**Hand-over after the customer visit: small guarded camera quadcopter**

The customer sells to pilots who film close to people and furniture. They want a 2-inch cinewhoop: a quadcopter with guarded propellers that sends live digital video. It is a mid-priced product, 20,000 a year, so cost matters but handling comes first.

**What it must do**
- Fit in 140 × 140 mm in plan and 75 mm in height, without the loose battery lead.
- Take off at 130 g or less with a 40 g battery.
- Lift at least three times its take-off weight at full throttle.
- Fly 4 minutes on a 500 mAh battery.
- Guard the blade tips all round against side contact.
- Survive a 25 N knock, about twenty times its weight, on the guard from any side or from above when it lands upside down.
- Let the pilot set the camera by hand from level to 30° up. The guard must stay out of the level picture.
- Work in dry weather up to 40 °C. Rain is excluded.

**What it must take**
- Battery: 2S lithium, 7.4 V (8.4 V full), 60 long, up to 18 wide, 12 to 13 mm high, with an XT30 plug. Pilots change it between flights.
- Video transmitter: 29.2 mm square, 12.4 high, 20 g, with M1.4 threads on a 20 mm square in its top. With its camera it draws 5 W and needs at least 7.4 V. It runs hot.
- Camera: 19 mm wide, 7 g, with an M2 thread in each side. Its 14 mm lens reaches 9.4 mm ahead of these threads.
- Propellers: the trade's 2-inch type with a 1.5 mm press-on hub, changed without dismantling the craft.
- Control by 2.4 GHz radio, setup by USB.

A second version will carry another video set. Its unit fixes on a 25.5 mm square, and its camera has a second screw 5.6 mm from the first. The customer wants no new tooling for it.

# The design

**What 130 grams leaves over**

The battery takes 40 g and the video set with its antenna about 28 g, so some 62 g remain for structure, motors and electronics. At 130 g the craft weighs 1.28 N. Three times that is 3.8 N, or 0.96 N a rotor, and I size each rotor for 1.1 N. The knock of 25 N is far above any flight load, so it sizes the plastic.

**Rotors under the arms, out of the picture**

A 2-inch propeller measures 50.8 mm over its tips. A ring of 53.8 mm bore leaves 1.5 mm all round, and its flared inlet grows to 62.6 mm outside. Four such rings side by side, 1 mm apart, put the motors 63.6 mm apart, or 90 mm on the diagonal. The guard comes to 126 mm square.

The usual layout stands the motors on the arms. With my arm tops at 34 mm above ground, the blades would turn at about 45 mm, just under the lens at 47.6 mm, and the rings would stand in the lower half of the picture. I hang the motors under the arms instead. The rings then end at 23.7 mm, and their front edge lies about 51° below the level lens in side view. Thrust also presses each motor against its pad, so its screws carry no lift. The price is that the arms stand in the inflow.

The battery goes underneath, in two loops that also serve as feet. On top it would cover the transmitter's cooling opening.

**Two mouldings instead of one**

Carbon plates would be stiff, but they shield radio and need separate walls and spacers. Glass-filled nylon, PA6-GF30, lets the signals through, and 20,000 a year pays for moulds.

Frame and guard in one piece would trap each flared inlet under an arm, where neither mould half could reach it. So they are two pieces, joined by four M2 screws from below, 29.4 mm out on the centre lines. A broken guard can be replaced alone.

The frame's arms are 2.8 mm deep. One arm alone would see 25 N × 37 mm / 4.6 mm³ = 200 MPa under a knock on its pad, more than the nylon bears. Struts therefore climb from the pads to the side walls, and bars tie the pads to the side posts. I estimate 90 MPa at the worst place. Damp PA6-GF30 breaks near 110 MPa, and lower at 40 °C, so that margin must still be worked out.

Each guard ring is 5.5 mm deep, with a wall of 1.5 mm at its foot that thins toward the lip. Double ribs tie it to the posts.

**A battery that slides in**

The loops are 18.4 mm wide inside. Their floors have a 30° lead-in at the rear, and a rib under the front post stops the pack. Two foam pads, 10 mm thick, hang 9.5 mm above the floors. A 12 to 13 mm pack squeezes them by 25 to 35%, which is meant to hold it without a strap. A 20 g crash pulls with 7.8 N; the foam's grip is still to be worked out.

**Spinning a 2-inch propeller on 7.4 volts**

Ideal power for 1.1 N through this disc is 1.1^1.5 / √(2 × 1.2 × 0.00203) = 16.5 W. A small rotor wastes at least as much again, so I want over 30 W at the shaft.

The motor is wound for 10,000 rpm per volt, which gives 0.95 mN m per ampere. It gives 4.3 mN m lasting at 4.5 A and 7.3 mN m for seconds at 7.7 A. At 48,000 rpm the peak is 7.3 mN m × 5,030 rad/s = 37 W. An 8,000 rpm/V winding would need 6.0 V for that speed alone, leaving 1.4 V to drive the current.

At 80,000 motors a year we make the main metal parts and buy bearings, magnets and wire. The stator is ten stamped sheets of 0.2 mm. The bell is a turned steel ring on an aluminium cap, and base and shaft are turned too. Two 1.5 × 4 mm bearings carry the shaft, and thrust reaches the lower one through a shoulder.

The bought polycarbonate propeller presses on 0.010 to 0.014 mm tight on a 1.49 mm bore, whose own tolerance must still be agreed. Hot and at full speed I estimate that the lightest fit on a plain seat would hold 8 mN m against the 7.3 mN m peak. That is thin, so each lot of propellers gets a pull-off test. A slip would drop the craft on people, so the shaft's seat also has a fine knurl at its inner end: 24 rolled teeth, 1.2 mm long and 1.52 ± 0.005 mm over their tips. The two thirds of the seat that stay plain centre the hub and hold 5.4 mN m. At their smallest the teeth bite 0.0075 mm deep and add 24 × 0.0075 × 1.2 mm² × 20 MPa × 0.75 mm = 3.2 mN m, which makes 8.6. This is an estimate, and the knurl is still to be tested hot and for split hubs.

**A board turned to face its motors**

One board carries processor, gyro, receiver and four motor controllers. Square to the craft, its mounting holes would sit just where the motor leads arrive. Turned by 45°, each edge faces a motor and takes its three leads. Four silicone grommets keep vibration from the gyro.

The leads run in a channel under each arm, 1.5 mm wide. Two 0.9 mm leads side by side are squeezed by 0.3 mm, which keeps their slack from the blades.

The pack can sag to 5 V, below what the transmitter accepts, so a step-up converter makes 10 V. Video then draws 5 W / 10 V = 0.5 A. A six-wire harness feeds the transmitter, and the camera runs through its own coaxial lead. The battery leads are pinched between frame and guard beside the rear post. The USB socket faces down between the loops.

**Camera, hood and lid**

One M2 screw a side clamps hood, cheek and camera together. In a 20 g crash the 7 g camera pulls with 1.4 N, perhaps 5 mm off its axis: 7 N mm. Two screws at only 50 N each, with friction of 0.2 at 1.5 mm, hold 30 N mm. A lug on each cheek stops the camera at 0 and 30°. The hood is to take the blow of an upside-down landing (25 N on it must still be calculated), and turns back 33° to follow the camera.

The transmitter hangs under the lid, whose 15.6 × 25 mm window bares its top plate. The lid also has the 25.5 mm pattern, and each cheek a curved slot for the second camera's extra screw.

**What the moulds ask for**

All four mouldings have 0.7° of draft on their main walls. The frame parts through its truss, the guard at its ring lips. Slides form the cross holes in frame, lid and hood. Some shut-offs in the moulds of frame, guard and hood lie within 2° of the pull and will wear, so they need exchangeable inserts.

**Order of assembly**

1. Solder leads, sockets and capacitor to the board on the bench.
2. Bring the board in from below, along the leaning capacitor's axis, and screw it up.
3. Fit the motors and press their leads into the channels.
4. Screw on the guard, then stick in the foam.
5. Fit antenna, camera and hood.
6. Screw the transmitter under the lid, plug in its leads, and close the lid with four side screws.
7. Press on the propellers from below, through the rings. They are changed the same way.

**Check against the brief**

- Plan: met, 126 mm of 140.
- Height: met, 65 mm of 75 with the hood at its highest.
- Take-off mass: met, 78 + 40 = 118 g of 130.
- Lift: to be tested; with the pack held to 30 A as below, 4.1 N against 1.16 N would be 3.5 times. A pack at 5 V barely covers the 4.8 V that 48,000 rpm takes, so lift on a low pack must be calculated.
- Flight time: to be tested; 0.5 Ah × 80% / 5 A gives 4.8 minutes.
- Tip guarding: met from the side. Further in, the blades hang about 1.3 mm below the rings, so fingers underneath are not protected. That stays open until the customer says whether a grille is needed.
- 25 N knock: to be tested. I estimate that a ring moves 1.3 to 1.5 mm, which uses up the tip gap. A harder crash will touch the blades. Before release the ring needs more stiffness or a wider bore.
- Camera travel: met, with stops at 0 and 30°.
- Level view: to be tested with the customer's lens. Without lens distortion the guard stays out if the picture reaches less than 51° downward; a fisheye lens may show the rings sooner.
- Battery, video set, propellers, radio and USB: they fit. The XT30 is rated for 30 A in bursts, and four motors at peak would draw 31 A. The processor therefore reads the pack's current and eases all four motors to hold it to 30 A; with 1 A of that for video, 4.4 N × 29 / 31 = 4.1 N still lifts 3.5 times the weight.
- Second video set: both hole patterns are in the moulds; the unit's size and screws must be asked for before new tooling is ruled out.
- 40 °C: to be tested. The board should rise about 50 K at rated current in the rotors' inflow, but it would overheat at that load in still air, so it needs a thermal cut-back. The transmitter's temperature under its window isn't shown and must be calculated.
- Price: not costed.

Nothing fuses the battery in flight. Pulling the plug isolates it. A short could set the pack on fire. This risk is open: the customer must be asked about a fuse, which could also drop the craft.

design.py (build123d, millimetres) builds the pieces and their assembly, and ends with product, the parts list, where each made piece names the folder of its shop programs. Its other words: bodies: what moves as one, the first standing still; joins: how the copies of a body hold; joints: a tree, each at 0 in the pose drawn; holds_by: the pair that keeps a setting, or hand, or load; stops: copies that meet at the end of a range; cables: drawn only; order: each copy with the way it comes from, and how far; show: about six seconds of the product at work; yearly: how many are made in a year; spec: the ratings, loads, sizes and flows of such a product; drives: what moves each axis; tools: tool points with their payload; balances: it walks, flies, swims or balances; tolerances: datums, sizes and fits that matter, by piece. Part 1 of 2:

FILE: design.py
"""90 mm 2S pusher cinewhoop with digital video. X is forward, Y left, Z up; it stands on its battery loops."""
from functools import cache
from math import cos, radians, sin, sqrt, tan

from build123d import *


DRAFT = 0.7
SLOPE = tan(radians(DRAFT))
UP = (Align.CENTER, Align.CENTER, Align.MIN)
DOWN = (Align.CENTER, Align.CENTER, Align.MAX)
SIDES = (1, -1)

# Rotors: corner, and sense of turning seen from above
WHEELBASE = 90
ARM = WHEELBASE / 2 / sqrt(2)
ROTORS = {"front left": (1, 1, -1), "rear left": (-1, 1, 1), "rear right": (-1, -1, -1), "front right": (1, -1, 1)}

# Screws: thread, pitch, clearance hole; heads by diameter and height
M14, M14_PITCH, M14_CLEAR = 1.4, 0.3, 1.6
M2, M2_PITCH, M2_CLEAR, M2_CLOSE = 2, 0.4, 2.4, 2.2
SMALL_PAN, LARGE_PAN, BUTTON, HEAD_PLAY = (2, 0.5), (2.5, 0.8), (3.5, 1.3), 0.1  # standard JCIS No. 0 pan heads, types 1 and 3; M2 button head
KEYS = {M14: 0.9, M2: 1.3}
MOTOR_SCREW_L, VTX_SCREW_L, LID_SCREW_L, CAMERA_SCREW_L, BOARD_SCREW_L, GUARD_SCREW_L = 3.5, 3, 6, 8, 10, 8
NUT_AF, NUT_H = 4, 1.6

# Guard
RING_BORE, RING_LIP, RING_WALL = 53.8, 62.6, 1.5
RING_Z0, THROAT_Z, LIP_Z, RING_Z1 = 18.2, 19.7, 22.6, 23.7
BRIDGE_AT, BRIDGE_T, BRIDGE_TOP, BRIDGE_BLENDS = 54.9, 1.8, 23.5, {1: 8, -1: 1}  # blends: outside and inside
NOTCH = [(21.6, RING_Z0), (16.6, 20.1)]  # width and height of its foot and its top
POST_AT, POST_D, POST_SEAT, POST_SEAM, POST_TOP = 29.4, 5.2, 22, 25.6, 32.2
RIB_T, RIB_L, POST_RIBS = 1.4, 21, 5.6  # two ribs tie each post to the full depth of its rings
SPIGOT_D, SPIGOT_H, SPIGOT_TAPER, SPIGOT_PLAY = 3.4, 0.5, 0.2, 0.2
LOOP_XS, LOOP_W, LOOP_T, LOOP_OUT = (8.1, -5), 5, 1.4, 10.6  # 18.4 wide inside, for a 2S 500 to 550 mAh pack
LOOP_RAMP, PACK_X = 0.9, sum(LOOP_XS) / 2  # a 30 degree lead-in on each floor, for the pack that comes from behind
PACK_STOP = [(6, RING_Z0), (4.6, 11.4)]  # the front post's outer rib runs down to stop a 60 mm pack
SHELF_XS, SHELF_Z = (PACK_X + 16.1, PACK_X - 16.1), 20.9  # two pockets with foam
FOAM, FOAM_RAMP = (10, 8, 10), 3.6  # a pack of 12 to 13 mm squeezes it by 25 to 35%
AERIAL_GRIP = [(1.2, RING_Z0), (0.7, 19.6)]  # notches in the right post's ribs
SADDLE_END, LEAD_GRIP = (26.9, 5.1), 1.7  # two saddles that pinch the battery leads against the frame

# Frame: side walls and cheeks
FRAME_PARTING = 32
WALL_IN, WALL_OUT = 10, 12  # at the height of the camera's axis
PIVOT_X, PIVOT_Z = 34.2, 47.6
BAY_X, SILL_Z, WALL_TOP, FOOT_Z, ARCH_Z = 16.4, 35.7, 50.9, 26.5, 31.2
CHEEK_BROW = [(BAY_X + 0.2, 51.4), (27, 53.7), (38, 53.3)]
CHEEK_NOSE, CHEEK_HEEL, CHEEK_CHAMFER = (43.6, 42.3), 25.8, 0.7
WALL_ARCH = [(21, FOOT_Z), (19.2, 28), (16.4, 30.7), (12.5, ARCH_Z)]
WALL_TAIL = [(-24.7, FOOT_Z), (-25.1, 47.6), (-21.6, WALL_TOP)]
SLOT_R, SLOT_W, SLOT_ARC = 5.6, 2.2, 32
TILT_STOP_T, TILT_STOP_REACH = 1.6, 5.5  # a lug on each cheek that the camera's back meets at both ends of its tilt
LAND_W = 4.6  # a raised land inside each cheek, which clamps the camera
CROSS_T, CROSS_END = 1.4, (23.5, 10.6)

# Frame: truss
PAD_Z0, PAD_Z1, PAD_TIP, PAD_FLAT, PAD_R, PAD_HOLE, PAD_SINK = ARCH_Z, 34, 5.1, 3.6, 2, 3, 1
CLIP_ROOM = (3.8, 0.8)  # under each pad
ARM_W, ARM_ROOT, ARM_TIP = 3.5, (0, 12.3), (29.4, 31.6)
CHANNEL_W, CHANNEL_DEEP, CHANNEL_FROM, CHANNEL_TO = 1.5, 1.9, 1.4, 14  # under each arm, from its tip; it squeezes the motor's three leads by 0.3
CHANNEL_MOUTH, CHANNEL_CORNER = 0.2, 0.4
BAR_T, BAR_TIP, BAR_LOW = 1.3, (28.6, 33.4), 26.7
BRACE_T, BRACE_TIP, BRACE_LOW = 1.1, (9.2, 19.2), 28.8
STRUT_T, STRUT_ROOT, STRUT_TIP, STRUT_HIGH, STRUT_LOW = 1.5, (21, 11.4), (30.4, 28.8), 45.7, 39.6
LUG_D, LUG_TOP, STAY_W, STAY_END = 5, 33.4, 2.2, (19.6, 10.6)
LEDGE = (14.4, 3.4)
BLEND_R, BLEND_TOP, POST_CAP = 0.6, 33.7, 0.25

# Frame: antenna holders. Section (outward, up) and side outline (along, up) are measured from the antenna's axis
MAST_ROOT, MAST_YAW, MAST_RISE = (-24.5, 7.7, 46.8), 20, 26
MAST_BORE, MAST_TIP = 4.1, 20.7
MAST_SECTION = [(4.3, 0.1), (3.5, 1.5), (1.9, 2.5), (0, 3.1), (-1.9, 2.5), (-3.1, 1), (-3.2, 0), (-3, -1.2), (-1.6, -3), (1.4, -3.3), (2, -5), (4.2, -5)]
MAST_SIDE = [(-2.6, -5.4), (3, -5.4), (10, -4.6), (11, -3.6), (12.6, -1.6), (MAST_TIP, -0.4), (MAST_TIP, 1.4), (17.8, 1.4), (17, 3.4), (14.8, 3.4), (13.5, 1),
             (7, 1), (6.8, 3.4), (4.6, 3.4), (3, 1.4), (0, 1.4)]
MAST_ZONES = (2.9, 5.6, 11.4, 14.8)  # in plan: first band, cradle, second band
GUSSET_AT, GUSSET_T, GUSSET_L = 3.15, 2, 7

# Lid
LID_X, LID_Y, LID_R, LID_TOP, LID_UNDER, LID_EDGE = 16.2, 16, 2.8, 52.1, 49.8, 0.5
SKIRT_T, SKIRT_Z, CORNER_Z, CORNER_FROM, CORNER_BOSS = 1.2, 48.6, 46.9, 8.6, 4.6
PANEL, PANEL_DEEP = [(11.4, 10), (12.8, 14.2), (-12.8, 14.2), (-12.8, 9)], 0.4
WINDOW, WINDOW_CORNER, WINDOW_EDGE, SKIRT_FACET = (15.6, 25), 1.8, 0.4, 0.35
TAIL_WINDOW = [(-12.2, 9.6), (-17, 9.6), (-17.2, 6.8), (-21, 3.4)]
LID_NOSE = [(LID_X - 1, WALL_IN - 0.1), (21.2, WALL_IN - 0.1), (21.2, 6.6), (19.4, 5.2)]
LID_TAIL = [(-LID_X + 1, 13.2), (-21.4, 13.2), (-21.4, 6.2), (-23.2, 4.4)]
BADGE_X, BADGE, BADGE_DEEP = 14.8, (5.6, 16.6), 0.7
EAR_X, EAR_Z, EAR_T, EAR_LOW, EAR_END, EAR_GAP = 19.3, 49.3, 1, 47.3, 21.4, 0.1
GRIP_L, GRIP_T = 3.6, 3.2  # lugs inside the walls that take the lid's screws
POCKET_DEEP, CASE_PITCH, VTX_PITCH = 1.5, 25.5, 20  # standard 25.5 x 25.5 and 20 x 20 patterns

# Hood: half of its arch (y, z) at the front and at the back, and its outline from the side
HOOD_T, HOOD_EAR_R, HOOD_FRONT, HOOD_BACK, HOOD_KNEE = 1.5, 3.2, 44, 30, 54.4
HOOD_ARCH_FRONT = [(9, 59.4), (6.8, 61.2), (5.4, 61.2), (3.8, 62.2)]
HOOD_ARCH_BACK = [(9, 59.4), (6.8, 60.6), (5, 61), (3.8, 63.8)]
HOOD_ROOF = [(7.8, 58.4), (3.2, 60.8)]
HOOD_SIDE = [(37.6, 51.2), (38.3, HOOD_KNEE), (39.2, 56.8), (43, 59.4), (43.3, 61), (43, 65), (34.8, 65), (34.2, 60.4), (35.2, 58.2), (34.2, 53.8), (33.2, 51.4)]
HOOD_RANGE = (-77, 33)
HOOD_NOTCH = [(33, 3.4), (35.2, 3.2), (38.4, 1.8), (38.8, 0)]

# Stock propeller, 51 mm with four blades: radius, leading and trailing width in plan, blade angle, thickness, height
HUB_D, HUB_Z0, HUB_Z1, HUB_BORE = 4.6, 17.8, 22.6, 1.49  # standard 1.5 mm press-on hub
BLADES, BLADE_Z, BLADE_CAMBER, BLADE_EDGE = 4, 20.4, 0.04, 0.15
BLADE_ROWS = [(1.5, 1.1, 1.1, 50, 1.3, 20.2), (4, 2, 2, 44, 1.1, 20.1), (7, 3.2, 3.3, 37, 0.9, 19.9), (11.5, 4.5, 4.6, 30, 0.75, 19.6), (16, 4.4, 4.1, 26, 0.6, 19.5),
              (21, 3.6, 3.3, 22, 0.5, 19.5), (25.3, 2.5, 2.5, 20, 0.4, 19.5)]
AEROFOIL = [(0, 0, 0), (0.02, 1.3, 0.2), (0.45, 1.3, 2.2), (1, 0, 0)]  # control points from the nose: shares of chord, thickness and camber

# Motor 1102, 10000 rpm per volt: twelve teeth, fourteen magnets
MOTOR_PCD = 6.6  # standard 3 x M1.4 motor face
BASE_T, BASE_TIP, BASE_FLAT, BASE_R = 2, 4.7, 3, 1.2
LEAD_IN = 0.15  # on seats and spigots
TUBE_D, TUBE_BORE, TUBE_Z0, COLLAR_D, COLLAR_H = 5, 3.2, 24.8, 5.8, 0.6
BEARING_D, BEARING_W = 4, 1.2  # standard 681X
TIGHT, RING_TIGHT, GLUE_GAP = 0.02, 0.03, 0.03  # on the diameter
STATOR_D, STATOR_BORE, TEETH = 11, TUBE_D + GLUE_GAP, 12
SHEETS, SHEET_T = 10, 0.2  # thin sheet keeps the eddy loss at 5.6 kHz to about 0.8 W
KEYWAY_D, KEYWAY_AT, KEY_PLAY = 1, 2.8, 0.05  # a round tab in each sheet's bore runs in a flute of the base
SKIN_T = 0.08  # epoxy between iron and wire
YOKE_D, TOOTH_W, SHOE_T, SLOT_GAP = 6.2, 1.1, 0.45, 0.7
STACK_TOP = TUBE_Z0 + SHEETS * SHEET_T
COIL_R0, COIL_R1, COIL_W0, COIL_W1, COIL_RISE = 3.25, 4.9, 1.7, 2.3, 0.55
BELL_D, BELL_BORE, BELL_Z0, BELL_Z1, BELL_EDGE = 13.8, 12.8, 23.1, 27.4, 0.2
CAP_T, CAP_RIM, CAP_HUB, CAP_TOP, CAP_BORE = 0.8, 0.3, 4, 24.5, 2
VENTS, VENT_D, VENT_PCD = 6, 2.8, 8
MAGNETS, MAGNET_T, MAGNET_ARC, MAGNET_H = 14, 0.55, 21, 3.3
COMB_BORE, COMB_H, COMB_SLOT = 11.8, 0.5, 2.36  # a toothed rim on the cap spaces the magnets
SHAFT_D, SHAFT_Z0, SHAFT_Z1, SHAFT_CHAMFER = 1.5, 18.2, 32.5, 0.15
SEAT_D, SEAT_Z0 = CAP_BORE + TIGHT, HUB_Z1 + 0.3  # the cap's seat, behind a lead-in
HUB_SEAT_LIMITS = (0, 0.004)  # the propeller's seat is ground to k5
KNURL_D, KNURL_Z0, KNURL_L, KNURLS, KNURL_CUT = 1.52, 20.8, 1.2, 24, 0.1  # rolled teeth, within 0.005 over their tips, that bite into the hub once the plain seat has centred it
SHOULDER_D = 2.6  # the cap is pressed against it, and it bears on the lower bearing's inner ring
SHIM_D, SHIM_T, END_PLAY = 2.3, 0.2, 0.05
CLIP_D, CLIP_T, GROOVE_D, GROOVE_W = 3, 0.3, 1.2, 0.4  # standard DIN 6799 clip
GROOVE_TOP = PAD_Z0 + SHIM_T + END_PLAY + CLIP_T

# Flight board, standard 25.5 x 25.5 pattern, standing as a diamond with a tail for the battery lead
BOARD_Z, BOARD_T, BOARD_SIDE, BOARD_CORNER, BOARD_HOLE, BOARD_TURN = 27.6, 1.2, 32.6, 3, 3, 45
BOARD_HOLE_AT, BOARD_TOP = CASE_PITCH / sqrt(2), BOARD_Z + BOARD_T
BOARD_TAIL = [(-14.25, 8.8), (-22.4, 8.8), (-25.2, 4.3)]
LEAD_PAD, LEAD_HOLE = (-22.6, 3.5), 2
GROMMET_D, GROMMET_UNDER = 4.4, 1.6
PHASE_PADS, PHASE_HOLE, PHASE_D = [(14.9, 6 - 5.5 * k) for k in range(3)], 0.8, 0.9  # plated holes for a motor's leads along each edge, on the board's own axes
SETUP_AT, SETUP, SETUP_MOUTH = (PACK_X, 0), (2.9, 7.8, 4.9), (1.85, 6.9, 3.5)  # standard upright micro-B USB socket, over the gap between the battery loops
SETUP_LEGS, SETUP_SLOT = [(-1.075, 2.8, 1.2), (-1.075, -2.8, 1.2), (1.075, 0, 1.6)], 0.5  # place and length of the slots for its shell
VIDEO_SOCKET_AT, VIDEO_SOCKET = (4.6, -6.5), (8, 2.9, 4.2)  # on the board's own axes; standard 1 mm six-way socket
VIDEO_PLUG, VIDEO_PLUG_OUT = (7, 2, 4.2), 0.8
AERIAL_PAD, AERIAL_HOLE, AERIAL_D = (-7.5, -8.75), 0.5, 1  # a sleeved quarter-wave wire for 2.4 GHz
CAN_D, CAN_L, CAN_LEAN, CAN_FOOT, CAN_PITCH, CAN_HOLE, SLEEVE_T = 5, 11, 17, (-23.3, 0, 30.2), 2, 0.8, 0.15
CAN_ROOM = 0.8  # for a can at its largest and the board's float on its grommets

# Video transmitter: levels of its plates and boards from below
VTX_SIDE, VTX_NECK, VTX_BOARD_T = 29.2, 8.4, 1
VTX_Z0, VTX_BOARD_ZS = 37.4, (40, 45.8)
VTX_THREAD = 2.4
VTX_BOSS_D, VTX_STUD_H = 4.2, 2
CAMERA_PLUG_AT, CAMERA_PLUG, CAMERA_PLUG_OUT = (VTX_SIDE / 2, 4.2, 45), (4, 7, 1.2), 1.5  # micro-coax socket in the front face
UFL_AT, UFL_D, UFL_H, UFL_BARREL = (-12.9, 5.6, 43), 2, 1.25, 3  # standard U.FL socket in a notch of the rear face
VTX_POST_D, USB_X, USB = 3, 2.4, (8.9, 3.2)  # standard USB-C socket
VTX_GROOVES = [(1.1, 1.1), (3.4, 3.2), (5.8, 5.4)]

# Camera, about its tilt axis
CAMERA_TILT, CAMERA_RANGE = 19, (0, 30)
CAMERA_W, CAMERA_BACK, CAMERA_FRONT, CAMERA_THREAD = 19, -4.7, 0.6, 4.8  # standard 19 mm micro camera
LENS_D, LENS_BACK, LENS_FRONT, GLASS_D = 14, 3.6, 9.4, 7.6

# Antenna along its holder, and the battery plug
ANTENNA_FROM, ANTENNA_STEP, ANTENNA_TIP, ANTENNA_D = 3, 18, 27, 2.8
SLEEVE_D = MAST_BORE + 0.15  # its soft sleeve is squeezed in the holder, and slides with about 20 N
XT30_AT, XT30, XT30_NECK, XT30_PITCH = (-65.6, 0, 4.3), (5.2, 10.2, 11.4), 3, 5  # standard XT30


def both_sides(half):
    """A closed outline from its half at positive y."""
    return [*half, *((x, -y) for x, y in reversed(half) if y)]


def wall_y(y, z, way):
    """A face of the side wall at height z; way is 1 outside and -1 inside."""
    return y + way * SLOPE * (PIVOT_Z - FRAME_PARTING - abs(z - FRAME_PARTING))


def drafted_section(middle, thick, parting, z0, z1):
    """Corners of an upright web's section, thickest at the parting."""
    half = [(thick / 2 - SLOPE * abs(z - parting), z) for z in sorted({z0, parting, z1})]
    return [*((middle + h, z) for h, z in half), *((middle - h, z) for h, z in reversed(half))]


def web(start, end, thick, outline, parting=FRAME_PARTING):
    """A drafted upright web from start to end in plan; its outline is (share of the length, z)."""
    along = Vector(*end) - Vector(*start)
    side = Plane(origin=start, x_dir=along, z_dir=along.cross(Vector(0, 0, 1)))
    across = Plane(origin=start, x_dir=Vector(0, 0, 1).cross(along), z_dir=along)
    heights = [z for _, z in outline]
    with BuildPart() as part:
        with BuildSketch(side):
            Polygon(*[(share * along.length, z) for share, z in outline], align=None)
        extrude(amount=thick, both=True)
        with BuildSketch(across):
            Polygon(*drafted_section(0, thick, parting, min(heights) - 1, max(heights) + 1), align=None)
        extrude(amount=2 * along.length, both=True, mode=Mode.INTERSECT)
    return part.part


def strip(start, end, width):
    """Corners of a straight strip in plan."""
    a, b = Vector(*start), Vector(*end)
    side = Vector(0, 0, 1).cross(b - a).normalized() * width / 2
    return [a - side, b - side, b + side, a + side]


def blend(first, second):
    """The round in the crotch of two bars in plan; each is (start, end, width), and runs out of the crotch."""
    a, b = [Axis(start, Vector(*end) - Vector(*start)) for start, end, _ in (first, second)]
    fork, spread = Vector(a.intersect(b)), a.direction.cross(b.direction).length
    centre = fork + (a.direction * (second[2] / 2 + BLEND_R - 0.05) + b.direction * (first[2] / 2 + BLEND_R - 0.05)) / spread
    feet = [fork + way * (centre - fork).dot(way) for way in (a.direction, b.direction)]
    with BuildSketch() as crotch:
        Polygon(fork, feet[0], centre, feet[1], align=None)
        with Locations(centre):
            Circle(BLEND_R, mode=Mode.SUBTRACT)
    return crotch.sketch


def trefoil(tip, flat):
    """Corners of a triangle with cut tips, one tip toward -y."""
    half = (2 * flat - tip) / sqrt(3)
    return [(tip * cos(a) - s * half * sin(a), tip * sin(a) + s * half * cos(a)) for a in map(radians, MOTOR_HOLES) for s in (-1, 1)]


def turned(point, angle):
    """A point of the plan turned about z."""
    return tuple(Vector(*point).rotate(Axis.Z, angle))[:len(point)]


def on_board(point):
    """A point of the plan in the flight board's own axes."""
    return turned(point, -BOARD_TURN)


MOTOR_HOLES = (30, 150, 270)
EAR_OUT = wall_y(WALL_OUT, LID_TOP - LID_EDGE, 1) + EAR_GAP + EAR_T
POSTS = [turned((POST_AT, 0), a) for a in range(0, 360, 90)]
LUGS = [turned((BOARD_HOLE_AT, 0), a) for a in range(0, 360, 90)]
UNDER_ARM = Plane(origin=(*ARM_TIP, PAD_Z0), x_dir=Vector(*ARM_ROOT) - Vector(*ARM_TIP), z_dir=(0, 0, 1))
MAST_AXIS = Vector(-cos(radians(MAST_RISE)) * cos(radians(MAST_YAW)), cos(radians(MAST_RISE)) * sin(radians(MAST_YAW)), sin(radians(MAST_RISE)))
MAST_OUT = Vector(sin(radians(MAST_YAW)), cos(radians(MAST_YAW)), 0)
MAST = Plane(origin=MAST_ROOT, x_dir=MAST_OUT, z_dir=-MAST_AXIS)
MAST_PLAN = Plane(origin=MAST_ROOT, x_dir=(MAST_AXIS.X, MAST_AXIS.Y, 0), z_dir=MAST_OUT)


# ---------------------------------------------------------------- guard
def ring_curve(share):
    """The bell mouth from foot to lip: share 0 is its inner face, 1 its outer."""
    r0, r1 = RING_BORE / 2 + share * RING_WALL, RING_LIP / 2 - 0.5 * (1 - share)
    top = RING_Z1 + share * (LIP_Z - RING_Z1)
    return [(r0, RING_Z0), (r0 + 0.05, THROAT_Z), (r0 + 0.34 * (r1 - r0), THROAT_Z + 0.64 * (top - THROAT_Z)), (r1, top)]


@cache
def ring_funnel():
    """All that lies inside the middle of a ring's wall."""
    foot, throat, belly, lip = ring_curve(0.5)
    with BuildPart() as funnel:
        with BuildSketch(Plane.XZ):
            with BuildLine():
                Polyline(lip, (lip[0], RING_Z1 + 3), (0, RING_Z1 + 3), (0, RING_Z0 - 4), (foot[0], RING_Z0 - 4), foot, throat)
                ThreePointArc(throat, belly, lip)
            make_face()
        revolve(axis=Axis.Z)
    return funnel.part


def guard_ring():
    inner, outer = ring_curve(0), ring_curve(1)
    with BuildPart() as ring:
        with BuildSketch(Plane.XZ):
            with BuildLine():
                Polyline(inner[1], inner[0], outer[0], outer[1])
                ThreePointArc(*outer[1:])
                Polyline(outer[3], (outer[3][0] - 0.1, RING_Z1), inner[3])
                ThreePointArc(*inner[:0:-1])
            make_face()
        revolve(axis=Axis.Z)
    return ring.part


def loop_block(x, inset, top):
    """A battery loop filled in, that far inside its outer face."""
    with BuildPart() as block:
        with BuildSketch(Plane.YZ.offset(x)):
            Polygon(*[(s * (LOOP_OUT - inset + SLOPE * z), z) for s, z in ((1, inset), (1, top), (-1, top), (-1, inset))], align=None)
            fillet(vertices().group_by(Axis.Y)[0], 0.4 if inset else 1.2)
        extrude(amount=LOOP_W, both=True)
        with BuildSketch(Plane.XZ):
            Polygon(*drafted_section(x, LOOP_W + 0.4, RING_Z1 + 1, -1, RING_Z1 + 1), align=None)
        extrude(amount=ARM, both=True, mode=Mode.INTERSECT)
    return block.part


def guard_rib(middle, angle, length, thick, step=()):
    """A rib as deep as the rings, square to that angle; step notches or lengthens the middle of its foot."""
    start, end = [turned((middle, s * length / 2), angle) for s in (-1, 1)]
    foot = [(0.5 + s * width / 2 / length, z) for s in SIDES for width, z in step[::s]]
    return web(start, end, thick, [(0, RING_Z0), (0, BRIDGE_TOP), (1, BRIDGE_TOP), (1, RING_Z0), *foot], LIP_Z)


def bridge_blends():
    """The rounds between the left bridge and the lips of its two rings."""
    with BuildSketch() as blends:
        for side, r in BRIDGE_BLENDS.items():
            y = BRIDGE_AT + side * (BRIDGE_T / 2 - 0.05 + r)
            x = ARM - sqrt((RING_LIP / 2 - 0.15 + r) ** 2 - (y - ARM) ** 2)
            with BuildSketch(mode=Mode.PRIVATE) as one:
                Polygon(*[(x, y), (x, BRIDGE_AT), (ARM, BRIDGE_AT), (ARM, ARM)] if side < 0 else [(x, y), (x, BRIDGE_AT), (ARM, ARM)], align=None)
                with Locations((x, y)):
                    Circle(r, mode=Mode.SUBTRACT)
            add(one.sketch)
        mirror(about=Plane.YZ)
    return blends.sketch


@cache
def make_guard():
    span = 2 * ARM
    saddle = [(0, THROAT_Z), (0, FOOT_Z - LEAD_GRIP), (1, FOOT_Z - LEAD_GRIP), (1, THROAT_Z)]
    steps = {(0, 1): PACK_STOP, (270, 1): AERIAL_GRIP, (270, -1): AERIAL_GRIP}
    with BuildPart() as guard:
        for a in range(0, 360, 90):
            add(guard_rib(BRIDGE_AT, a, span, BRIDGE_T, NOTCH))
            for s in SIDES:
                add(guard_rib(POST_AT + s * POST_RIBS / 2, a, RIB_L, RIB_T, steps.get((a, s), ())))
        with BuildSketch(Plane.XY.offset(LIP_Z)), PolarLocations(0, 4):
            add(bridge_blends())
        extrude(amount=BRIDGE_TOP - LIP_Z, dir=(0, 0, 1))
        with Locations((0, 0, POST_SEAT - 0.4)), PolarLocations(POST_AT, 4):
            Box(POST_RIBS, RIB_L, BRIDGE_TOP - POST_SEAT + 0.4, align=UP)
        # two ribs carry the loops, and two stand round each shelf
        for s in SIDES:
            add(guard_rib(LOOP_OUT + SLOPE * RING_Z0 - LOOP_T / 2, 90 * s, span, LOOP_T + 0.4))
            for x in SHELF_XS:
                add(guard_rib(x + s * (FOAM[0] + RIB_T) / 2, 0, RIB_L, RIB_T))
        with Locations(*[(x, 0, SHELF_Z) for x in SHELF_XS]):
            Box(FOAM[0] + RIB_T, RIB_L, LIP_Z - SHELF_Z, align=UP)
        with PolarLocations(WHEELBASE / 2, 4, 45):
            add(ring_funnel(), mode=Mode.SUBTRACT)
            add(guard_ring())
        with Locations(*[(x, y, POST_SEAT) for x, y in POSTS]):
            Cone(POST_D / 2 + 0.05, POST_D / 2, POST_SEAM - POST_SEAT, align=UP)
        for s in SIDES:
            add(web((-POST_AT + 0.5, s * 1.8), (-SADDLE_END[0], s * SADDLE_END[1]), CROSS_T, saddle, THROAT_Z) & Pos(-ARM, s * ARM) * ring_funnel())
        for x in LOOP_XS:
            add(loop_block(x, 0, RING_Z0 + 1))
            add(loop_block(x, LOOP_T, RING_Z1 + 0.5), mode=Mode.SUBTRACT)
        with BuildSketch(Plane.XZ), Locations(*[(x - LOOP_W / 2, LOOP_T) for x in LOOP_XS]):
            Polygon((0, 0), (0, -LOOP_RAMP), (LOOP_RAMP / tan(radians(30)), 0), align=None)
        extrude(amount=LOOP_OUT - LOOP_T - 0.4, both=True, mode=Mode.SUBTRACT)
        with Locations(*[(x, y, POST_SEAM) for x, y in POSTS]):
            CounterBoreHole(M2_CLEAR / 2, SPIGOT_D / 2 + SPIGOT_PLAY, SPIGOT_H + SPIGOT_PLAY, POST_SEAM - POST_SEAT)
        with Locations(*[(x, y, POST_SEAT) for x, y in POSTS]):
            Cylinder(BUTTON[0] / 2 + 2 * HEAD_PLAY, POST_SEAT - RING_Z0, align=DOWN, mode=Mode.SUBTRACT)
    return guard.part


def make_foam_pad():
    with BuildPart() as pad:
        Box(*FOAM, align=DOWN)
        chamfer(pad.edges().filter_by(Axis.Y).group_by(Axis.Z)[0].sort_by(Axis.X)[0], FOAM_RAMP)
    return pad.part


# ---------------------------------------------------------------- frame
def side_wall():
    with BuildPart() as wall:
        with BuildSketch(Plane.YZ):
            thick = wall_y(WALL_OUT, FRAME_PARTING, 1) - wall_y(WALL_IN, FRAME_PARTING, -1)
            Polygon(*drafted_section((WALL_IN + WALL_OUT) / 2, thick, FRAME_PARTING, FOOT_Z - 1, LID_TOP + 5), align=None)
        extrude(amount=2 * CHEEK_NOSE[0], both=True)
        land = [(0, FRAME_PARTING), (0, PIVOT_Z + LAND_W / 2), (1, PIVOT_Z + LAND_W / 2), (1, FRAME_PARTING)]
        add(web(*[(PIVOT_X - s * LAND_W / 2, WALL_IN) for s in SIDES], 2 * WALL_IN - CAMERA_W, land, PIVOT_Z))
        with BuildSketch(Plane.XZ):
            with BuildLine():
                ThreePointArc(*CHEEK_BROW)
                Polyline(CHEEK_BROW[2], CHEEK_NOSE, (CHEEK_HEEL, FOOT_Z), *WALL_ARCH, *[(-x, z) for x, z in reversed(WALL_ARCH)], *WALL_TAIL,
                         (-CHEEK_BROW[0][0], WALL_TOP), (-BAY_X, SILL_Z), (BAY_X, SILL_Z), CHEEK_BROW[0])
            make_face()
        extrude(amount=WALL_OUT + 1, both=True, mode=Mode.INTERSECT)
        rim = [e for e in wall.edges() if e.center().Y > WALL_OUT - 0.3 and e.center().X > CHEEK_HEEL and e.length > 3]
        chamfer(rim, CHEEK_CHAMFER)
        with BuildSketch(Plane.XZ.offset(-WALL_IN - 0.5)), Locations((PIVOT_X, PIVOT_Z)):
            level, raised = CAMERA_RANGE
            back = lambda tilt, up: turned((CAMERA_BACK, up), tilt)
            low, knee, high = back(level, -TILT_STOP_REACH), back(level, CAMERA_BACK * tan(radians(raised - level) / 2)), back(raised, TILT_STOP_REACH)
            Polygon(low, knee, high, (high[0] - 0.6, high[1] - 0.3), (high[0] - 0.7, low[1] - 0.1), align=None)
        extrude(amount=TILT_STOP_T + 0.5, dir=(0, -1, 0))
        # pads turn the draft round under the lug and under the struts
        for x0, x1, y, top in ((PIVOT_X + high[0] - 0.8, PIVOT_X + low[0] + 0.1, WALL_IN + 0.2, PIVOT_Z + low[1]),
                               *((s * (STRUT_ROOT[0] - 0.6), s * (STRUT_ROOT[0] + 1.4), WALL_OUT - 0.2, STRUT_LOW) for s in SIDES)):
            add(web((x0, y), (x1, y), 0.8 + 2 * SLOPE * (top - FRAME_PARTING), [(0, FRAME_PARTING), (0, top), (1, top), (1, FRAME_PARTING)], top))
    return wall.part


def seat_cutter(start, end, way):
    """The antenna's seat between two places in plan, open upward (way 1) or downward (way -1)."""
    r, lean = MAST_BORE / 2, 0.05
    with BuildPart() as cutter:
        with BuildSketch(MAST.offset(10)):
            with BuildLine():
                ThreePointArc((r, 0), (0, -way * r), (-r, 0))
                Polyline((-r, 0), (-r - 8 * SLOPE, way * 8), (r + 8 * SLOPE, way * 8), (r, 0))
            make_face()
        extrude(amount=MAST_TIP + 20, dir=MAST_AXIS)
        with BuildSketch(MAST_PLAN):
            ends = [(at, at * tan(radians(MAST_RISE)), s) for at, s in ((start, -1), (end, 1))]
            Polygon(*[(at + s * way * lean * up, z + up) for at, z, s in ends for up in (-12 * s, 12 * s)], align=None)
        extrude(amount=MAST_BORE, both=True, mode=Mode.INTERSECT)
    return cutter.part


def antenna_holder():
    """An inclined channel with two bands over the antenna and a cradle under it."""
    first, cradle, second, last = MAST_ZONES
    with BuildPart() as holder:
        with BuildSketch(MAST.offset(5)):
            Polygon(*MAST_SECTION, align=None)
        extrude(amount=MAST_TIP + 5, dir=MAST_AXIS)
        with BuildSketch(Plane(origin=MAST_ROOT, x_dir=MAST_AXIS, z_dir=MAST_OUT)):
            Polygon(*MAST_SIDE, align=None)
        extrude(amount=6, both=True, mode=Mode.INTERSECT)
        # the inner rail ends at the bands
        with BuildSketch(MAST_PLAN.offset(MAST_BORE / 2 - 0.1)):
            for at, out in ((first, -10), (last, 30)):
                z, s = at * tan(radians(MAST_RISE)), 1 if out > 0 else -1
                Polygon((out, -12), (at - s * 0.4, -12), (at, z), (at - s * 0.4, 20), (out, 20), align=None)
        extrude(amount=8, dir=-MAST_OUT, mode=Mode.SUBTRACT)
        add(seat_cutter(-4, cradle, -1), mode=Mode.SUBTRACT)
        add(seat_cutter(cradle, second, 1), mode=Mode.SUBTRACT)
        add(seat_cutter(second, MAST_TIP + 4, -1), mode=Mode.SUBTRACT)
        # gusset down to the wall's end
        start, end = [tuple(MAST_PLAN.from_local_coords((run, 0, GUSSET_AT)))[:2] for run in (0, GUSSET_L)]
        add(web(start, end, GUSSET_T, [(0, FRAME_PARTING), (0.14, FRAME_PARTING), (1, 45), (1, 46), (0, 46)], 46))
        with Locations((WALL_TAIL[1][0] - 0.1, WALL_IN + 0.05, 0)):
            Box(5, 5, WALL_TOP, align=(Align.MIN, Align.MAX, Align.MIN), mode=Mode.SUBTRACT)
    return holder.part


def lead_channel():
    """The channel under an arm that holds the motor's leads clear of bell and blades, with a lead-in at its mouth."""
    side = CHANNEL_W / 2
    half = [(0, side + CHANNEL_MOUTH), (CHANNEL_MOUTH, side), (CHANNEL_DEEP - CHANNEL_CORNER, side), (CHANNEL_DEEP, side - CHANNEL_CORNER)]
    with BuildPart() as channel:
        with BuildSketch(Plane(origin=UNDER_ARM.origin, x_dir=UNDER_ARM.z_dir, z_dir=UNDER_ARM.x_dir).offset(CHANNEL_FROM)):
            Polygon(*both_sides(half), align=None)
        extrude(amount=CHANNEL_TO - CHANNEL_FROM, dir=UNDER_ARM.x_dir)
    return channel.part


def truss_corner():
    """Motor pad with its arm, outer bar, brace and strut, half a cross wall, and a stay to the board's lug."""
    with BuildPart() as corner:
        with BuildSketch(Plane.XY.offset(PAD_Z0)):
            with Locations((ARM, ARM)):
                Polygon(*trefoil(PAD_TIP, PAD_FLAT), align=None)
            fillet(vertices(), PAD_R)
            Polygon(*strip(ARM_ROOT, ARM_TIP, ARM_W), align=None)
            with Locations((0, WALL_IN + 1)):
                Rectangle(2 * ARM, ARM_W, align=(Align.CENTER, Align.MAX), mode=Mode.SUBTRACT)
                Rectangle(LEDGE[0] / 2, LEDGE[1], align=(Align.MIN, Align.MIN))
        extrude(amount=PAD_Z1 - PAD_Z0)
        with BuildSketch(Plane.XY.offset(PAD_Z0)):
            Polygon(*strip(LUGS[0], STAY_END, STAY_W), align=None)
        extrude(amount=LUG_TOP - PAD_Z0)
        tapering = lambda a, b, low: [(a / 2, low), (a / 2, POST_TOP), (a, POST_TOP), (b, PAD_Z1), (1, PAD_Z1), (1, PAD_Z0), (b, PAD_Z0), (a, low)]
        add(web(POSTS[1], BAR_TIP, BAR_T, tapering(0.1, 0.94, BAR_LOW)))
        add(web(POSTS[1], BRACE_TIP, BRACE_T, tapering(0.22, 0.88, BRACE_LOW)))
        add(web(STRUT_ROOT, STRUT_TIP, STRUT_T, [(0, STRUT_LOW), (0, STRUT_HIGH), (0.07, STRUT_HIGH), (0.92, PAD_Z1), (1, PAD_Z1), (1, PAD_Z0), (0.86, PAD_Z0)]))
        inward, outward, brace = (ARM_TIP, ARM_ROOT, ARM_W), (ARM_ROOT, ARM_TIP, ARM_W), (BRACE_TIP, POSTS[1], BRACE_T)
        for crotch in ((inward, (BAR_TIP, POSTS[1], BAR_T)), (inward, (STRUT_TIP, STRUT_ROOT, STRUT_T)), (inward, brace), (outward, brace)):
            extrude(Pos(0, 0, PAD_Z0) * blend(*crotch), amount=BLEND_TOP - PAD_Z0, dir=(0, 0, 1))
        add(web((POST_AT + 0.6, 0), CROSS_END, CROSS_T, [(0.1, FOOT_Z), (0.1, POST_TOP), (1, POST_TOP), (1, FOOT_Z)]))
        add(lead_channel(), mode=Mode.SUBTRACT)
    return corner.part


@cache
def frame_blank():
    """The frame without the holes that side cores form."""
    with BuildPart() as frame:
        add(truss_corner())
        mirror(about=Plane.YZ)
        add(side_wall())
        add(antenna_holder())
        with Locations((0, BOARD_HOLE_AT, PAD_Z0)):
            Box(LUG_D, BOARD_HOLE_AT - WALL_OUT, LUG_TOP - PAD_Z0, align=(Align.CENTER, Align.MAX, Align.MIN))
        with Locations((ARM, ARM, PAD_Z1), (-ARM, ARM, PAD_Z1)):
            Hole(PAD_HOLE / 2, PAD_Z1 - PAD_Z0)
            with PolarLocations(MOTOR_PCD / 2, len(MOTOR_HOLES), MOTOR_HOLES[0]):
                CounterBoreHole(M14_CLEAR / 2, LARGE_PAN[0] / 2 + HEAD_PLAY, PAD_SINK, PAD_Z1 - PAD_Z0)
        with Locations((ARM, ARM, PAD_Z0), (-ARM, ARM, PAD_Z0)):
            Cylinder(CLIP_ROOM[0] / 2, CLIP_ROOM[1], align=UP, mode=Mode.SUBTRACT)
        mirror(about=Plane.XZ)
        with Locations(*[(x, y, PAD_Z0) for x, y in LUGS]):
            Cylinder(LUG_D / 2, LUG_TOP - PAD_Z0, align=UP)
            Cylinder(M2_CLEAR / 2, PAD_Z1 - PAD_Z0, align=UP, mode=Mode.SUBTRACT)
        with Locations(*[(x, y, POST_SEAM) for x, y in POSTS]):
            Cone(POST_D / 2 - 0.03, POST_D / 2 + 0.05, POST_TOP - POST_SEAM, align=UP)
            Cone(SPIGOT_D / 2 - SPIGOT_TAPER, SPIGOT_D / 2, SPIGOT_H, align=DOWN)
        with Locations(*[(x, y, POST_TOP) for x, y in POSTS]):
            Cone(POST_D / 2 - 0.1, POST_D / 2 - 0.1 - POST_CAP, POST_CAP, align=UP)
        # rear post and lug are slanted off round the capacitor, which leaves the frame along its own axis
        with Locations(CAN):
            Box(CAN_D + 2 * CAN_ROOM, CAN_D, CAN_L, mode=Mode.SUBTRACT)
        with Locations(*[(x, y, POST_SEAM - SPIGOT_H) for x, y in POSTS]):
            Cylinder(0.4 * M2, POST_TOP - POST_SEAM + SPIGOT_H - 1.2, align=UP, mode=Mode.SUBTRACT)
    return frame.part


def wall_holes():
    """Camera pivot, tilt slot and the lid's screw holes, as seen from the side."""
    with BuildSketch() as holes:
        with Locations((PIVOT_X, PIVOT_Z)):
            Circle(M2_CLOSE / 2)
        with BuildLine(mode=Mode.PRIVATE) as slot:
            CenterArc((PIVOT_X, PIVOT_Z), SLOT_R, -90, SLOT_ARC)
        SlotArc(slot.wire(), SLOT_W)
        with Locations((EAR_X, EAR_Z), (-EAR_X, EAR_Z)):
            Circle(M14_CLEAR / 2)
    return holes.sketch


@cache
def make_frame():
    with BuildPart() as frame:
        add(frame_blank())
        with BuildSketch(Plane.XZ):
            add(wall_holes())
        extrude(amount=WALL_OUT + 1, both=True, mode=Mode.SUBTRACT)
    return frame.part


# ---------------------------------------------------------------- lid and hood
@cache
def lid_blank():
    """The lid without the holes that side cores form."""
    top, down = Plane.XY.offset(LID_TOP), (0, 0, -1)
    with BuildPart() as lid:
        with BuildSketch(top):
            RectangleRounded(2 * LID_X, 2 * LID_Y, LID_R)
        extrude(amount=CORNER_Z - LID_TOP, taper=DRAFT)
        chamfer(lid.edges().group_by(Axis.Z)[-1], LID_EDGE)
        # hollow inside the skirt, which stays deep only round the corners
        with BuildSketch(Plane.XY.offset(LID_UNDER)):
            RectangleRounded(2 * (LID_X - SKIRT_T), 2 * (LID_Y - SKIRT_T), LID_R - SKIRT_T)
        extrude(amount=CORNER_Z - LID_UNDER, mode=Mode.SUBTRACT)
        with BuildSketch(Plane.XZ):
            Polygon(*[(s * x, z) for s in SIDES for x, z in ((CORNER_FROM, SKIRT_Z), (CORNER_FROM + 2, CORNER_Z))[::s]], align=None)
        extrude(amount=LID_Y, both=True, mode=Mode.SUBTRACT)
        with BuildSketch(Plane.YZ):
            Polygon(*[(s * y, z) for s in SIDES for y, z in ((WALL_IN - 0.3, LID_UNDER), (WALL_IN, CORNER_Z))[::s]], align=None)
        extrude(amount=LID_X, both=True, mode=Mode.SUBTRACT)
        with BuildSketch(Plane.YZ):
            Polygon((LID_Y + SKIRT_FACET / 6, LID_TOP - 0.1), (LID_Y - SKIRT_FACET, SKIRT_Z - 0.1), (LID_Y + 1, SKIRT_Z - 0.1), align=None)
            mirror(about=Plane.YZ)
        extrude(amount=CORNER_FROM - 0.2, both=True, mode=Mode.SUBTRACT)
        with Locations((0, 0, LID_UNDER)), GridLocations(CASE_PITCH, CASE_PITCH, 2, 2):
            Cylinder(CORNER_BOSS / 2, LID_UNDER - CORNER_Z, align=DOWN)
        # nose between the cheeks, tail bar over the walls
        for outline, under in ((LID_NOSE, LID_UNDER), (LID_TAIL, WALL_TOP)):
            with BuildSketch(top):
                Polygon(*both_sides(outline), align=None)
            extrude(amount=LID_TOP - under, dir=down)
        # each wall is clamped between an ear outside and a lug inside
        with BuildSketch(Plane.XY.offset(LID_TOP - LID_EDGE)), GridLocations(EAR_END + LID_X - 0.6, 2 * EAR_OUT - EAR_T, 2, 2):
            Rectangle(EAR_END - LID_X + 0.6, EAR_T)
        extrude(amount=EAR_LOW - LID_TOP + LID_EDGE, taper=DRAFT)
        with BuildSketch(Plane.XY.offset(LID_TOP - LID_EDGE)), GridLocations(2 * EAR_X, 2 * wall_y(WALL_IN, LID_TOP - LID_EDGE, -1) - GRIP_T, 2, 2):
            Rectangle(GRIP_L, GRIP_T)
        extrude(amount=EAR_LOW - LID_TOP + LID_EDGE, taper=DRAFT)
        # windows, sunk panel, badge recess and nut pockets
        with BuildSketch(top):
            Rectangle(*WINDOW)
            chamfer(vertices(), WINDOW_CORNER)
            Polygon(*both_sides(TAIL_WINDOW), align=None)
        extrude(amount=LID_TOP - LID_UNDER, dir=down, mode=Mode.SUBTRACT)
        with BuildSketch(top):
            Polygon(*both_sides(PANEL), align=None)
        extrude(amount=PANEL_DEEP, dir=down, mode=Mode.SUBTRACT)
        panel = lid.faces().filter_by(Plane.XY).filter_by_position(Axis.Z, LID_TOP - PANEL_DEEP - 0.01, LID_TOP - PANEL_DEEP + 0.01)[0]
        chamfer(panel.inner_wires()[0].edges(), WINDOW_EDGE)
        with BuildSketch(top), Locations((BADGE_X, 0)):
            RectangleRounded(*BADGE, 1)
        extrude(amount=-BADGE_DEEP, taper=30, mode=Mode.SUBTRACT)
        with BuildSketch(top), GridLocations(CASE_PITCH, CASE_PITCH, 2, 2):
            RegularPolygon(NUT_AF / 2 - 0.2, 6, major_radius=False, rotation=30)
        extrude(amount=-POCKET_DEEP, mode=Mode.SUBTRACT)
        with Locations((0, 0, LID_TOP)):
            with GridLocations(CASE_PITCH, CASE_PITCH, 2, 2):
                Hole(0.9)
            with GridLocations(VTX_PITCH, VTX_PITCH, 2, 2):
                CounterBoreHole(M14_CLEAR / 2, SMALL_PAN[0] / 2 + HEAD_PLAY, PANEL_DEEP + SMALL_PAN[1])
    return lid.part


def lid_pins(length):
    """The two stepped holes through the left ears and lugs."""
    with BuildPart() as pins:
        for d, start in ((0.8 * M14, WALL_IN - GRIP_T - 0.1), (M14_CLEAR, WALL_IN + 1)):
            with BuildSketch(Plane.XZ.offset(-start)), Locations((EAR_X, EAR_Z), (-EAR_X, EAR_Z)):
                Circle(d / 2)
            extrude(amount=start - length)
    return pins.part


@cache
def make_lid():
    with BuildPart() as lid:
        add(lid_blank())
        add(lid_pins(LID_Y), mode=Mode.SUBTRACT)
        add(lid_pins(LID_Y).mirror(Plane.XZ), mode=Mode.SUBTRACT)
    return lid.part


@cache
def hood_blank():
    """The hood without its two screw holes."""
    low = PIVOT_Z - HOOD_EAR_R - 1
    arch = lambda leg, knee, top: [(s * y, z) for s in SIDES for y, z in [*((wall_y(leg, z, 1), z) for z in (low, knee)), *top][::s]]
    with BuildPart() as hood:
        for x, top in ((HOOD_FRONT, HOOD_ARCH_FRONT), (HOOD_BACK, HOOD_ARCH_BACK)):
            with BuildSketch(Plane.YZ.offset(x)):
                Polygon(*arch(WALL_OUT + HOOD_T, HOOD_KNEE, top), align=None)
        loft(ruled=True)
        with BuildSketch(Plane.YZ):
            Polygon(*arch(WALL_OUT, HOOD_KNEE - 0.4, HOOD_ROOF), align=None)
        extrude(amount=HOOD_FRONT, both=True, mode=Mode.SUBTRACT)
        with BuildSketch(Plane.XZ):
            with BuildLine():
                front, back = [(PIVOT_X + s * HOOD_EAR_R, PIVOT_Z) for s in SIDES]
                Polyline(front, *HOOD_SIDE, (back[0] + 0.2, PIVOT_Z + 1), back)
                ThreePointArc(back, (PIVOT_X, PIVOT_Z - HOOD_EAR_R), front)
            make_face()
        extrude(amount=2 * WALL_OUT, both=True, mode=Mode.INTERSECT)
        with BuildSketch(Plane.XY.offset(HOOD_KNEE)):
            Polygon(*both_sides(HOOD_NOTCH), align=None)
        extrude(amount=12, dir=(0, 0, 1), mode=Mode.SUBTRACT)
    return hood.part


@cache
def make_hood():
    with BuildPart() as hood:
        add(hood_blank())
        with BuildSketch(Plane.XZ), Locations((PIVOT_X, PIVOT_Z)):
            Circle(M2_CLOSE / 2)
        extrude(amount=2 * WALL_OUT, both=True, mode=Mode.SUBTRACT)
    return hood.part

# ---------------------------------------------------------------- propellers
def blade_curve(row, hand, side):
    """Control points (y, z) of the upper (side 1) or lower face of a blade along +x; hand is 1 for a propeller that turns anticlockwise."""
    _, lead, trail, angle, thick, z = row
    rise, upright, points = tan(radians(angle)), 1 / cos(radians(angle)), []
    for share, fullness, arch in AEROFOIL:
        y = lead - share * (lead + trail)
        off_chord = arch * BLADE_CAMBER * (lead + trail) * upright + side * (BLADE_EDGE + fullness * (thick - BLADE_EDGE)) / 2
        points.append((hand * y, z + y * rise + off_chord * upright))
    return points


@cache
def propeller_blade(hand):
    with BuildPart() as blade:
        for row in BLADE_ROWS:
            upper, lower = [blade_curve(row, hand, side) for side in SIDES]
            with BuildSketch(Plane.YZ.offset(row[0])):
                with BuildLine():
                    Bezier(*upper)
                    Line(upper[-1], lower[-1])
                    Bezier(*lower[::-1])
                    Line(lower[0], upper[0])
                make_face()
        loft()
    return blade.part


def propeller(hand):
    with BuildPart() as prop:
        with BuildSketch(Plane.XZ):
            Polygon((0, HUB_Z0), (HUB_D / 2 - 0.1, HUB_Z0), (HUB_D / 2, BLADE_Z), (HUB_D / 2 - 0.1, HUB_Z1), (0, HUB_Z1), align=None)
        revolve(axis=Axis.Z)
        with PolarLocations(0, BLADES, 0):
            add(propeller_blade(hand))
        with Locations((0, 0, HUB_Z1)):
            CounterSinkHole(HUB_BORE / 2, HUB_BORE / 2 + 0.3, counter_sink_angle=60)
    return prop.part


def make_propeller_ccw():
    return propeller(1)


def make_propeller_cw():
    return propeller(-1)


# ---------------------------------------------------------------- motor, about its axis and at its height in the craft
def tube(outer, inner, z0, z1):
    with BuildPart() as part:
        with BuildSketch(Plane.XY.offset(z0)):
            Circle(outer / 2)
            Circle(inner / 2, mode=Mode.SUBTRACT)
        extrude(amount=z1 - z0)
    return part.part


def make_motor_base():
    with BuildPart() as base:
        with BuildSketch(Plane.XY.offset(PAD_Z0)):
            Polygon(*trefoil(BASE_TIP, BASE_FLAT), align=None)
            fillet(vertices(), BASE_R)
        extrude(amount=-BASE_T)
        with Locations((0, 0, TUBE_Z0)):
            Cylinder(TUBE_D / 2, PAD_Z0 - TUBE_Z0, align=UP)
            Cylinder(TUBE_BORE / 2, PAD_Z0 - TUBE_Z0, align=UP, mode=Mode.SUBTRACT)
        add(tube(COLLAR_D, TUBE_D - 0.5, STACK_TOP, STACK_TOP + COLLAR_H))
        with Locations((0, 0, TUBE_Z0), (0, 0, PAD_Z0 - BEARING_W)):
            Cylinder((BEARING_D + GLUE_GAP) / 2, BEARING_W, align=UP, mode=Mode.SUBTRACT)
        levels = base.edges().filter_by(GeomType.CIRCLE).filter_by(lambda e: e.is_closed).group_by(Axis.Z)
        chamfer(levels[0] + levels[-1], LEAD_IN)
        with Locations((0, 0, PAD_Z0)), PolarLocations(MOTOR_PCD / 2, len(MOTOR_HOLES), MOTOR_HOLES[0]):
            Hole(M14 / 2, BASE_T)
        with Locations((KEYWAY_AT, 0, TUBE_Z0)):
            Cylinder(KEYWAY_D / 2, STACK_TOP - TUBE_Z0, align=UP, mode=Mode.SUBTRACT)
    return base.part


def lamination_slot():
    """Corners of the winding slot that lies on +x, from its root out through its mouth."""
    half = radians(180 / TEETH)
    flank = lambda r: r * tan(half) - TOOTH_W / 2 / cos(half)
    root, shoe = YOKE_D / 2, STATOR_D / 2 - SHOE_T
    return both_sides([(root, flank(root)), (shoe - 0.2, flank(shoe - 0.2)), (shoe, SLOT_GAP / 2), (STATOR_D / 2 + 0.4, SLOT_GAP / 2)])


def lamination_bore():
    with BuildSketch() as bore:
        Circle(STATOR_BORE / 2)
        with Locations((KEYWAY_AT, 0)):
            Circle((KEYWAY_D - KEY_PLAY) / 2, mode=Mode.SUBTRACT)
    return bore.sketch


def make_lamination():
    with BuildPart() as sheet:
        with BuildSketch():
            Circle(STATOR_D / 2)
            add(lamination_bore(), mode=Mode.SUBTRACT)
            with PolarLocations(0, TEETH, 180 / TEETH):
                Polygon(*lamination_slot(), align=None, mode=Mode.SUBTRACT)
        extrude(amount=SHEET_T)
    return sheet.part


def make_stator_skin():
    """Lines the slots and covers both ends of the stack; bore and pole faces stay bare."""
    with BuildSketch() as slot:
        Polygon(*lamination_slot(), align=None)
    with BuildPart() as skin:
        with BuildSketch(Plane.XY.offset(TUBE_Z0 - SKIN_T)):
            Circle(STATOR_D / 2 - SKIN_T)
            Circle(COLLAR_D / 2 + SKIN_T, mode=Mode.SUBTRACT)
            with PolarLocations(0, TEETH, 180 / TEETH):
                add(offset(slot.sketch, -SKIN_T, kind=Kind.INTERSECTION, mode=Mode.PRIVATE), mode=Mode.SUBTRACT)
        extrude(amount=STACK_TOP - TUBE_Z0 + 2 * SKIN_T)
        with BuildSketch(Plane.XY.offset(TUBE_Z0)):
            Circle(STATOR_D / 2)
            with PolarLocations(0, TEETH, 180 / TEETH):
                add(slot.sketch, mode=Mode.SUBTRACT)
        extrude(amount=STACK_TOP - TUBE_Z0, mode=Mode.SUBTRACT)
    return skin.part


def make_winding():
    """Twelve coils, and the ring of crossovers that joins them in three phases."""
    middle, stack = (TUBE_Z0 + STACK_TOP) / 2, STACK_TOP - TUBE_Z0
    with BuildPart() as coil:
        for r, width in ((COIL_R0, COIL_W0), (COIL_R1 - 0.15, COIL_W1)):
            with BuildSketch(Plane.YZ.offset(r)), Locations((0, middle)):
                RectangleRounded(width, stack + 2 * COIL_RISE, 0.45)
        loft()
        with Locations((COIL_R0, 0, middle)):
            Box(STATOR_D, TOOTH_W + 2 * SKIN_T, stack + 2 * SKIN_T, mode=Mode.SUBTRACT)
    with BuildPart() as winding:
        with PolarLocations(0, TEETH):
            add(coil.part)
        add(tube(2 * COIL_R0 + 0.4, 2 * COIL_R0 - 0.5, STACK_TOP + 0.1, STACK_TOP + COIL_RISE - 0.1))
    return winding.part


def make_bearing_outer():
    return tube(BEARING_D, BEARING_D - 1.2, 0, BEARING_W)


def make_bearing_inner():
    return tube(BEARING_D - 1.25, SHAFT_D, 0, BEARING_W)


def make_rotor_ring():
    with BuildPart() as ring:
        add(tube(BELL_D, BELL_BORE, BELL_Z0 + CAP_RIM, BELL_Z1))
        for end, size in ((0, LEAD_IN), (-1, BELL_EDGE)):
            chamfer(ring.edges().filter_by(GeomType.CIRCLE).group_by(Axis.Z)[end].sort_by(SortBy.RADIUS)[end], size)
    return ring.part


def cap_profile():
    """The bell cap's half section as turned, from the bore on the propeller's side round to the bore at the bearing."""
    seat, comb, lip = BELL_Z0 + CAP_RIM, BELL_Z0 + CAP_T + COMB_H, (BELL_BORE + RING_TIGHT) / 2
    return [(CAP_BORE / 2, HUB_Z1), (CAP_HUB / 2, HUB_Z1), (CAP_HUB / 2, BELL_Z0), (BELL_D / 2 - BELL_EDGE, BELL_Z0), (BELL_D / 2, BELL_Z0 + BELL_EDGE), (BELL_D / 2, seat),
            (lip, seat), (lip, comb - LEAD_IN), (lip - LEAD_IN, comb), (CAP_HUB / 2, comb), (CAP_HUB / 2, CAP_TOP), (CAP_BORE / 2 + LEAD_IN, CAP_TOP), (CAP_BORE / 2, CAP_TOP - LEAD_IN)]


def make_bell_cap():
    with BuildPart() as cap:
        with BuildSketch(Plane.XZ):
            Polygon(*cap_profile(), align=None)
        revolve(axis=Axis.Z)
        with BuildSketch(Plane.XY.offset(BELL_Z0 + CAP_T)):
            Circle(COMB_BORE / 2)
            with PolarLocations(COMB_BORE / 2, MAGNETS):
                Rectangle(2, COMB_SLOT)
            Circle(CAP_HUB / 2, mode=Mode.SUBTRACT)
        extrude(amount=COMB_H, mode=Mode.SUBTRACT)
        with PolarLocations(VENT_PCD / 2, VENTS):
            Cylinder(VENT_D / 2, BELL_Z1, align=UP, mode=Mode.SUBTRACT)
    return cap.part


def make_magnet():
    with BuildPart() as magnet:
        with BuildSketch(Plane.XZ.rotated((0, 0, -MAGNET_ARC / 2))), Locations(((BELL_BORE - GLUE_GAP) / 2, BELL_Z0 + CAP_T)):
            Rectangle(MAGNET_T, MAGNET_H, align=(Align.MAX, Align.MIN))
        revolve(axis=Axis.Z, revolution_arc=MAGNET_ARC)
    return magnet.part


def make_shaft():
    with BuildPart() as shaft:
        with Locations((0, 0, SHAFT_Z0)):
            Cylinder(SHAFT_D / 2, SHAFT_Z1 - SHAFT_Z0, align=UP)
        chamfer(shaft.edges().filter_by(GeomType.CIRCLE), SHAFT_CHAMFER)
        with Locations((0, 0, SEAT_Z0)):
            Cone(SHAFT_D / 2, SEAT_D / 2, SEAT_Z0 - HUB_Z1, align=DOWN)
            Cylinder(SEAT_D / 2, CAP_TOP - SEAT_Z0, align=UP)
        with Locations((0, 0, CAP_TOP)):
            Cylinder(SHOULDER_D / 2, TUBE_Z0 - CAP_TOP, align=UP)
        add(tube(SHAFT_D + 1, GROOVE_D, GROOVE_TOP - GROOVE_W, GROOVE_TOP), mode=Mode.SUBTRACT)
        with Locations((0, 0, KNURL_Z0)):
            Cylinder(KNURL_D / 2, KNURL_L, align=UP)
            with PolarLocations(KNURL_D / 2, KNURLS, 180 / KNURLS):
                Box(KNURL_CUT, KNURL_CUT, KNURL_L, rotation=(0, 0, 45), align=UP, mode=Mode.SUBTRACT)
    return shaft.part


def make_shim():
    return tube(SHIM_D, SHAFT_D + 0.05, 0, SHIM_T)


def make_clip():
    with BuildPart() as clip:
        add(tube(CLIP_D, GROOVE_D, GROOVE_TOP - CLIP_T, GROOVE_TOP))
        with BuildSketch():
            Polygon((0, -0.5), (0.5, -0.5), (CLIP_D / 2, -0.9), (CLIP_D / 2, 0.9), (0.5, 0.5), (0, 0.5), align=None)
        extrude(amount=SHAFT_Z1, mode=Mode.SUBTRACT)
    return clip.part


# ---------------------------------------------------------------- flight board and what is soldered to it
def board_outline():
    """The board's edge in its own axes; the rear corner runs out into the tail."""
    a, b = BOARD_SIDE / 2, BOARD_SIDE / 2 - BOARD_CORNER
    tail = [on_board(p) for p in both_sides(BOARD_TAIL)]
    return [(-a, -b), (-b, -a), (b, -a), (a, -b), (a, b), (b, a), (tail[0][0], a), *tail[1:-1], (-a, tail[-1][1])]


def board_holes():
    """Place and diameter of the holes for grommets, battery lead, capacitor, motor leads and aerial."""
    return [*((on_board(p), BOARD_HOLE) for p in LUGS),
            *((on_board((LEAD_PAD[0], s * LEAD_PAD[1])), LEAD_HOLE) for s in SIDES),
            *((on_board((CAN_FOOT[0], s * CAN_PITCH / 2)), CAN_HOLE) for s in SIDES),
            *((turned(pad, a), PHASE_HOLE) for a in range(0, 360, 90) for pad in PHASE_PADS), (AERIAL_PAD, AERIAL_HOLE)]


def make_flight_board():
    with BuildPart() as board:
        with BuildSketch():
            Polygon(*board_outline(), align=None)
            for at, d in board_holes():
                with Locations(at):
                    Circle(d / 2, mode=Mode.SUBTRACT)
            for x, y, length in SETUP_LEGS:
                with Locations(on_board((SETUP_AT[0] + x, SETUP_AT[1] + y))):
                    SlotOverall(length, SETUP_SLOT, rotation=90 - BOARD_TURN, mode=Mode.SUBTRACT)
        extrude(amount=BOARD_T)
    return board.part


def make_grommet():
    with BuildPart() as grommet:
        with Locations((0, 0, BOARD_Z - GROMMET_UNDER)):
            Cylinder(GROMMET_D / 2, PAD_Z0 - BOARD_Z + GROMMET_UNDER, align=UP)
        chamfer(grommet.edges().filter_by(GeomType.CIRCLE), 0.4)
        add(tube(GROMMET_D + 1, BOARD_HOLE, BOARD_Z, BOARD_TOP), mode=Mode.SUBTRACT)
        Cylinder(M2 / 2 + 0.02, PAD_Z1, align=UP, mode=Mode.SUBTRACT)
    return grommet.part


def make_setup_socket():
    """Hangs under z = 0 with its mouth down."""
    thick, wide, deep = SETUP_MOUTH
    with BuildPart() as socket:
        Box(*SETUP, align=DOWN)
        with BuildSketch(Plane.XY.offset(-SETUP[2])):
            Rectangle(thick, wide)
            chamfer(vertices().group_by(Axis.X)[-1], 0.75)
            with Locations((-0.35, 0)):
                Rectangle(0.6, 5, mode=Mode.SUBTRACT)
        extrude(amount=deep, mode=Mode.SUBTRACT)
        for x, y, length in SETUP_LEGS:
            with Locations((x, y)):
                Box(SETUP_SLOT - 0.2, length - SETUP_SLOT, BOARD_T, align=UP)
    return socket.part


def make_video_socket():
    with BuildPart() as socket:
        Box(*VIDEO_SOCKET, align=UP)
        with Locations((0, 0, VIDEO_SOCKET[2] + VIDEO_PLUG_OUT)):
            Box(VIDEO_PLUG[0] - 0.04, *VIDEO_PLUG[1:], align=DOWN, mode=Mode.SUBTRACT)
    return socket.part


def make_video_plug():
    with BuildPart() as plug:
        with Locations((0, 0, VIDEO_SOCKET[2] + VIDEO_PLUG_OUT)):
            Box(*VIDEO_PLUG, align=DOWN)
            Box(VIDEO_SOCKET[0], VIDEO_PLUG[1], VIDEO_PLUG_OUT, align=DOWN)
    return plug.part
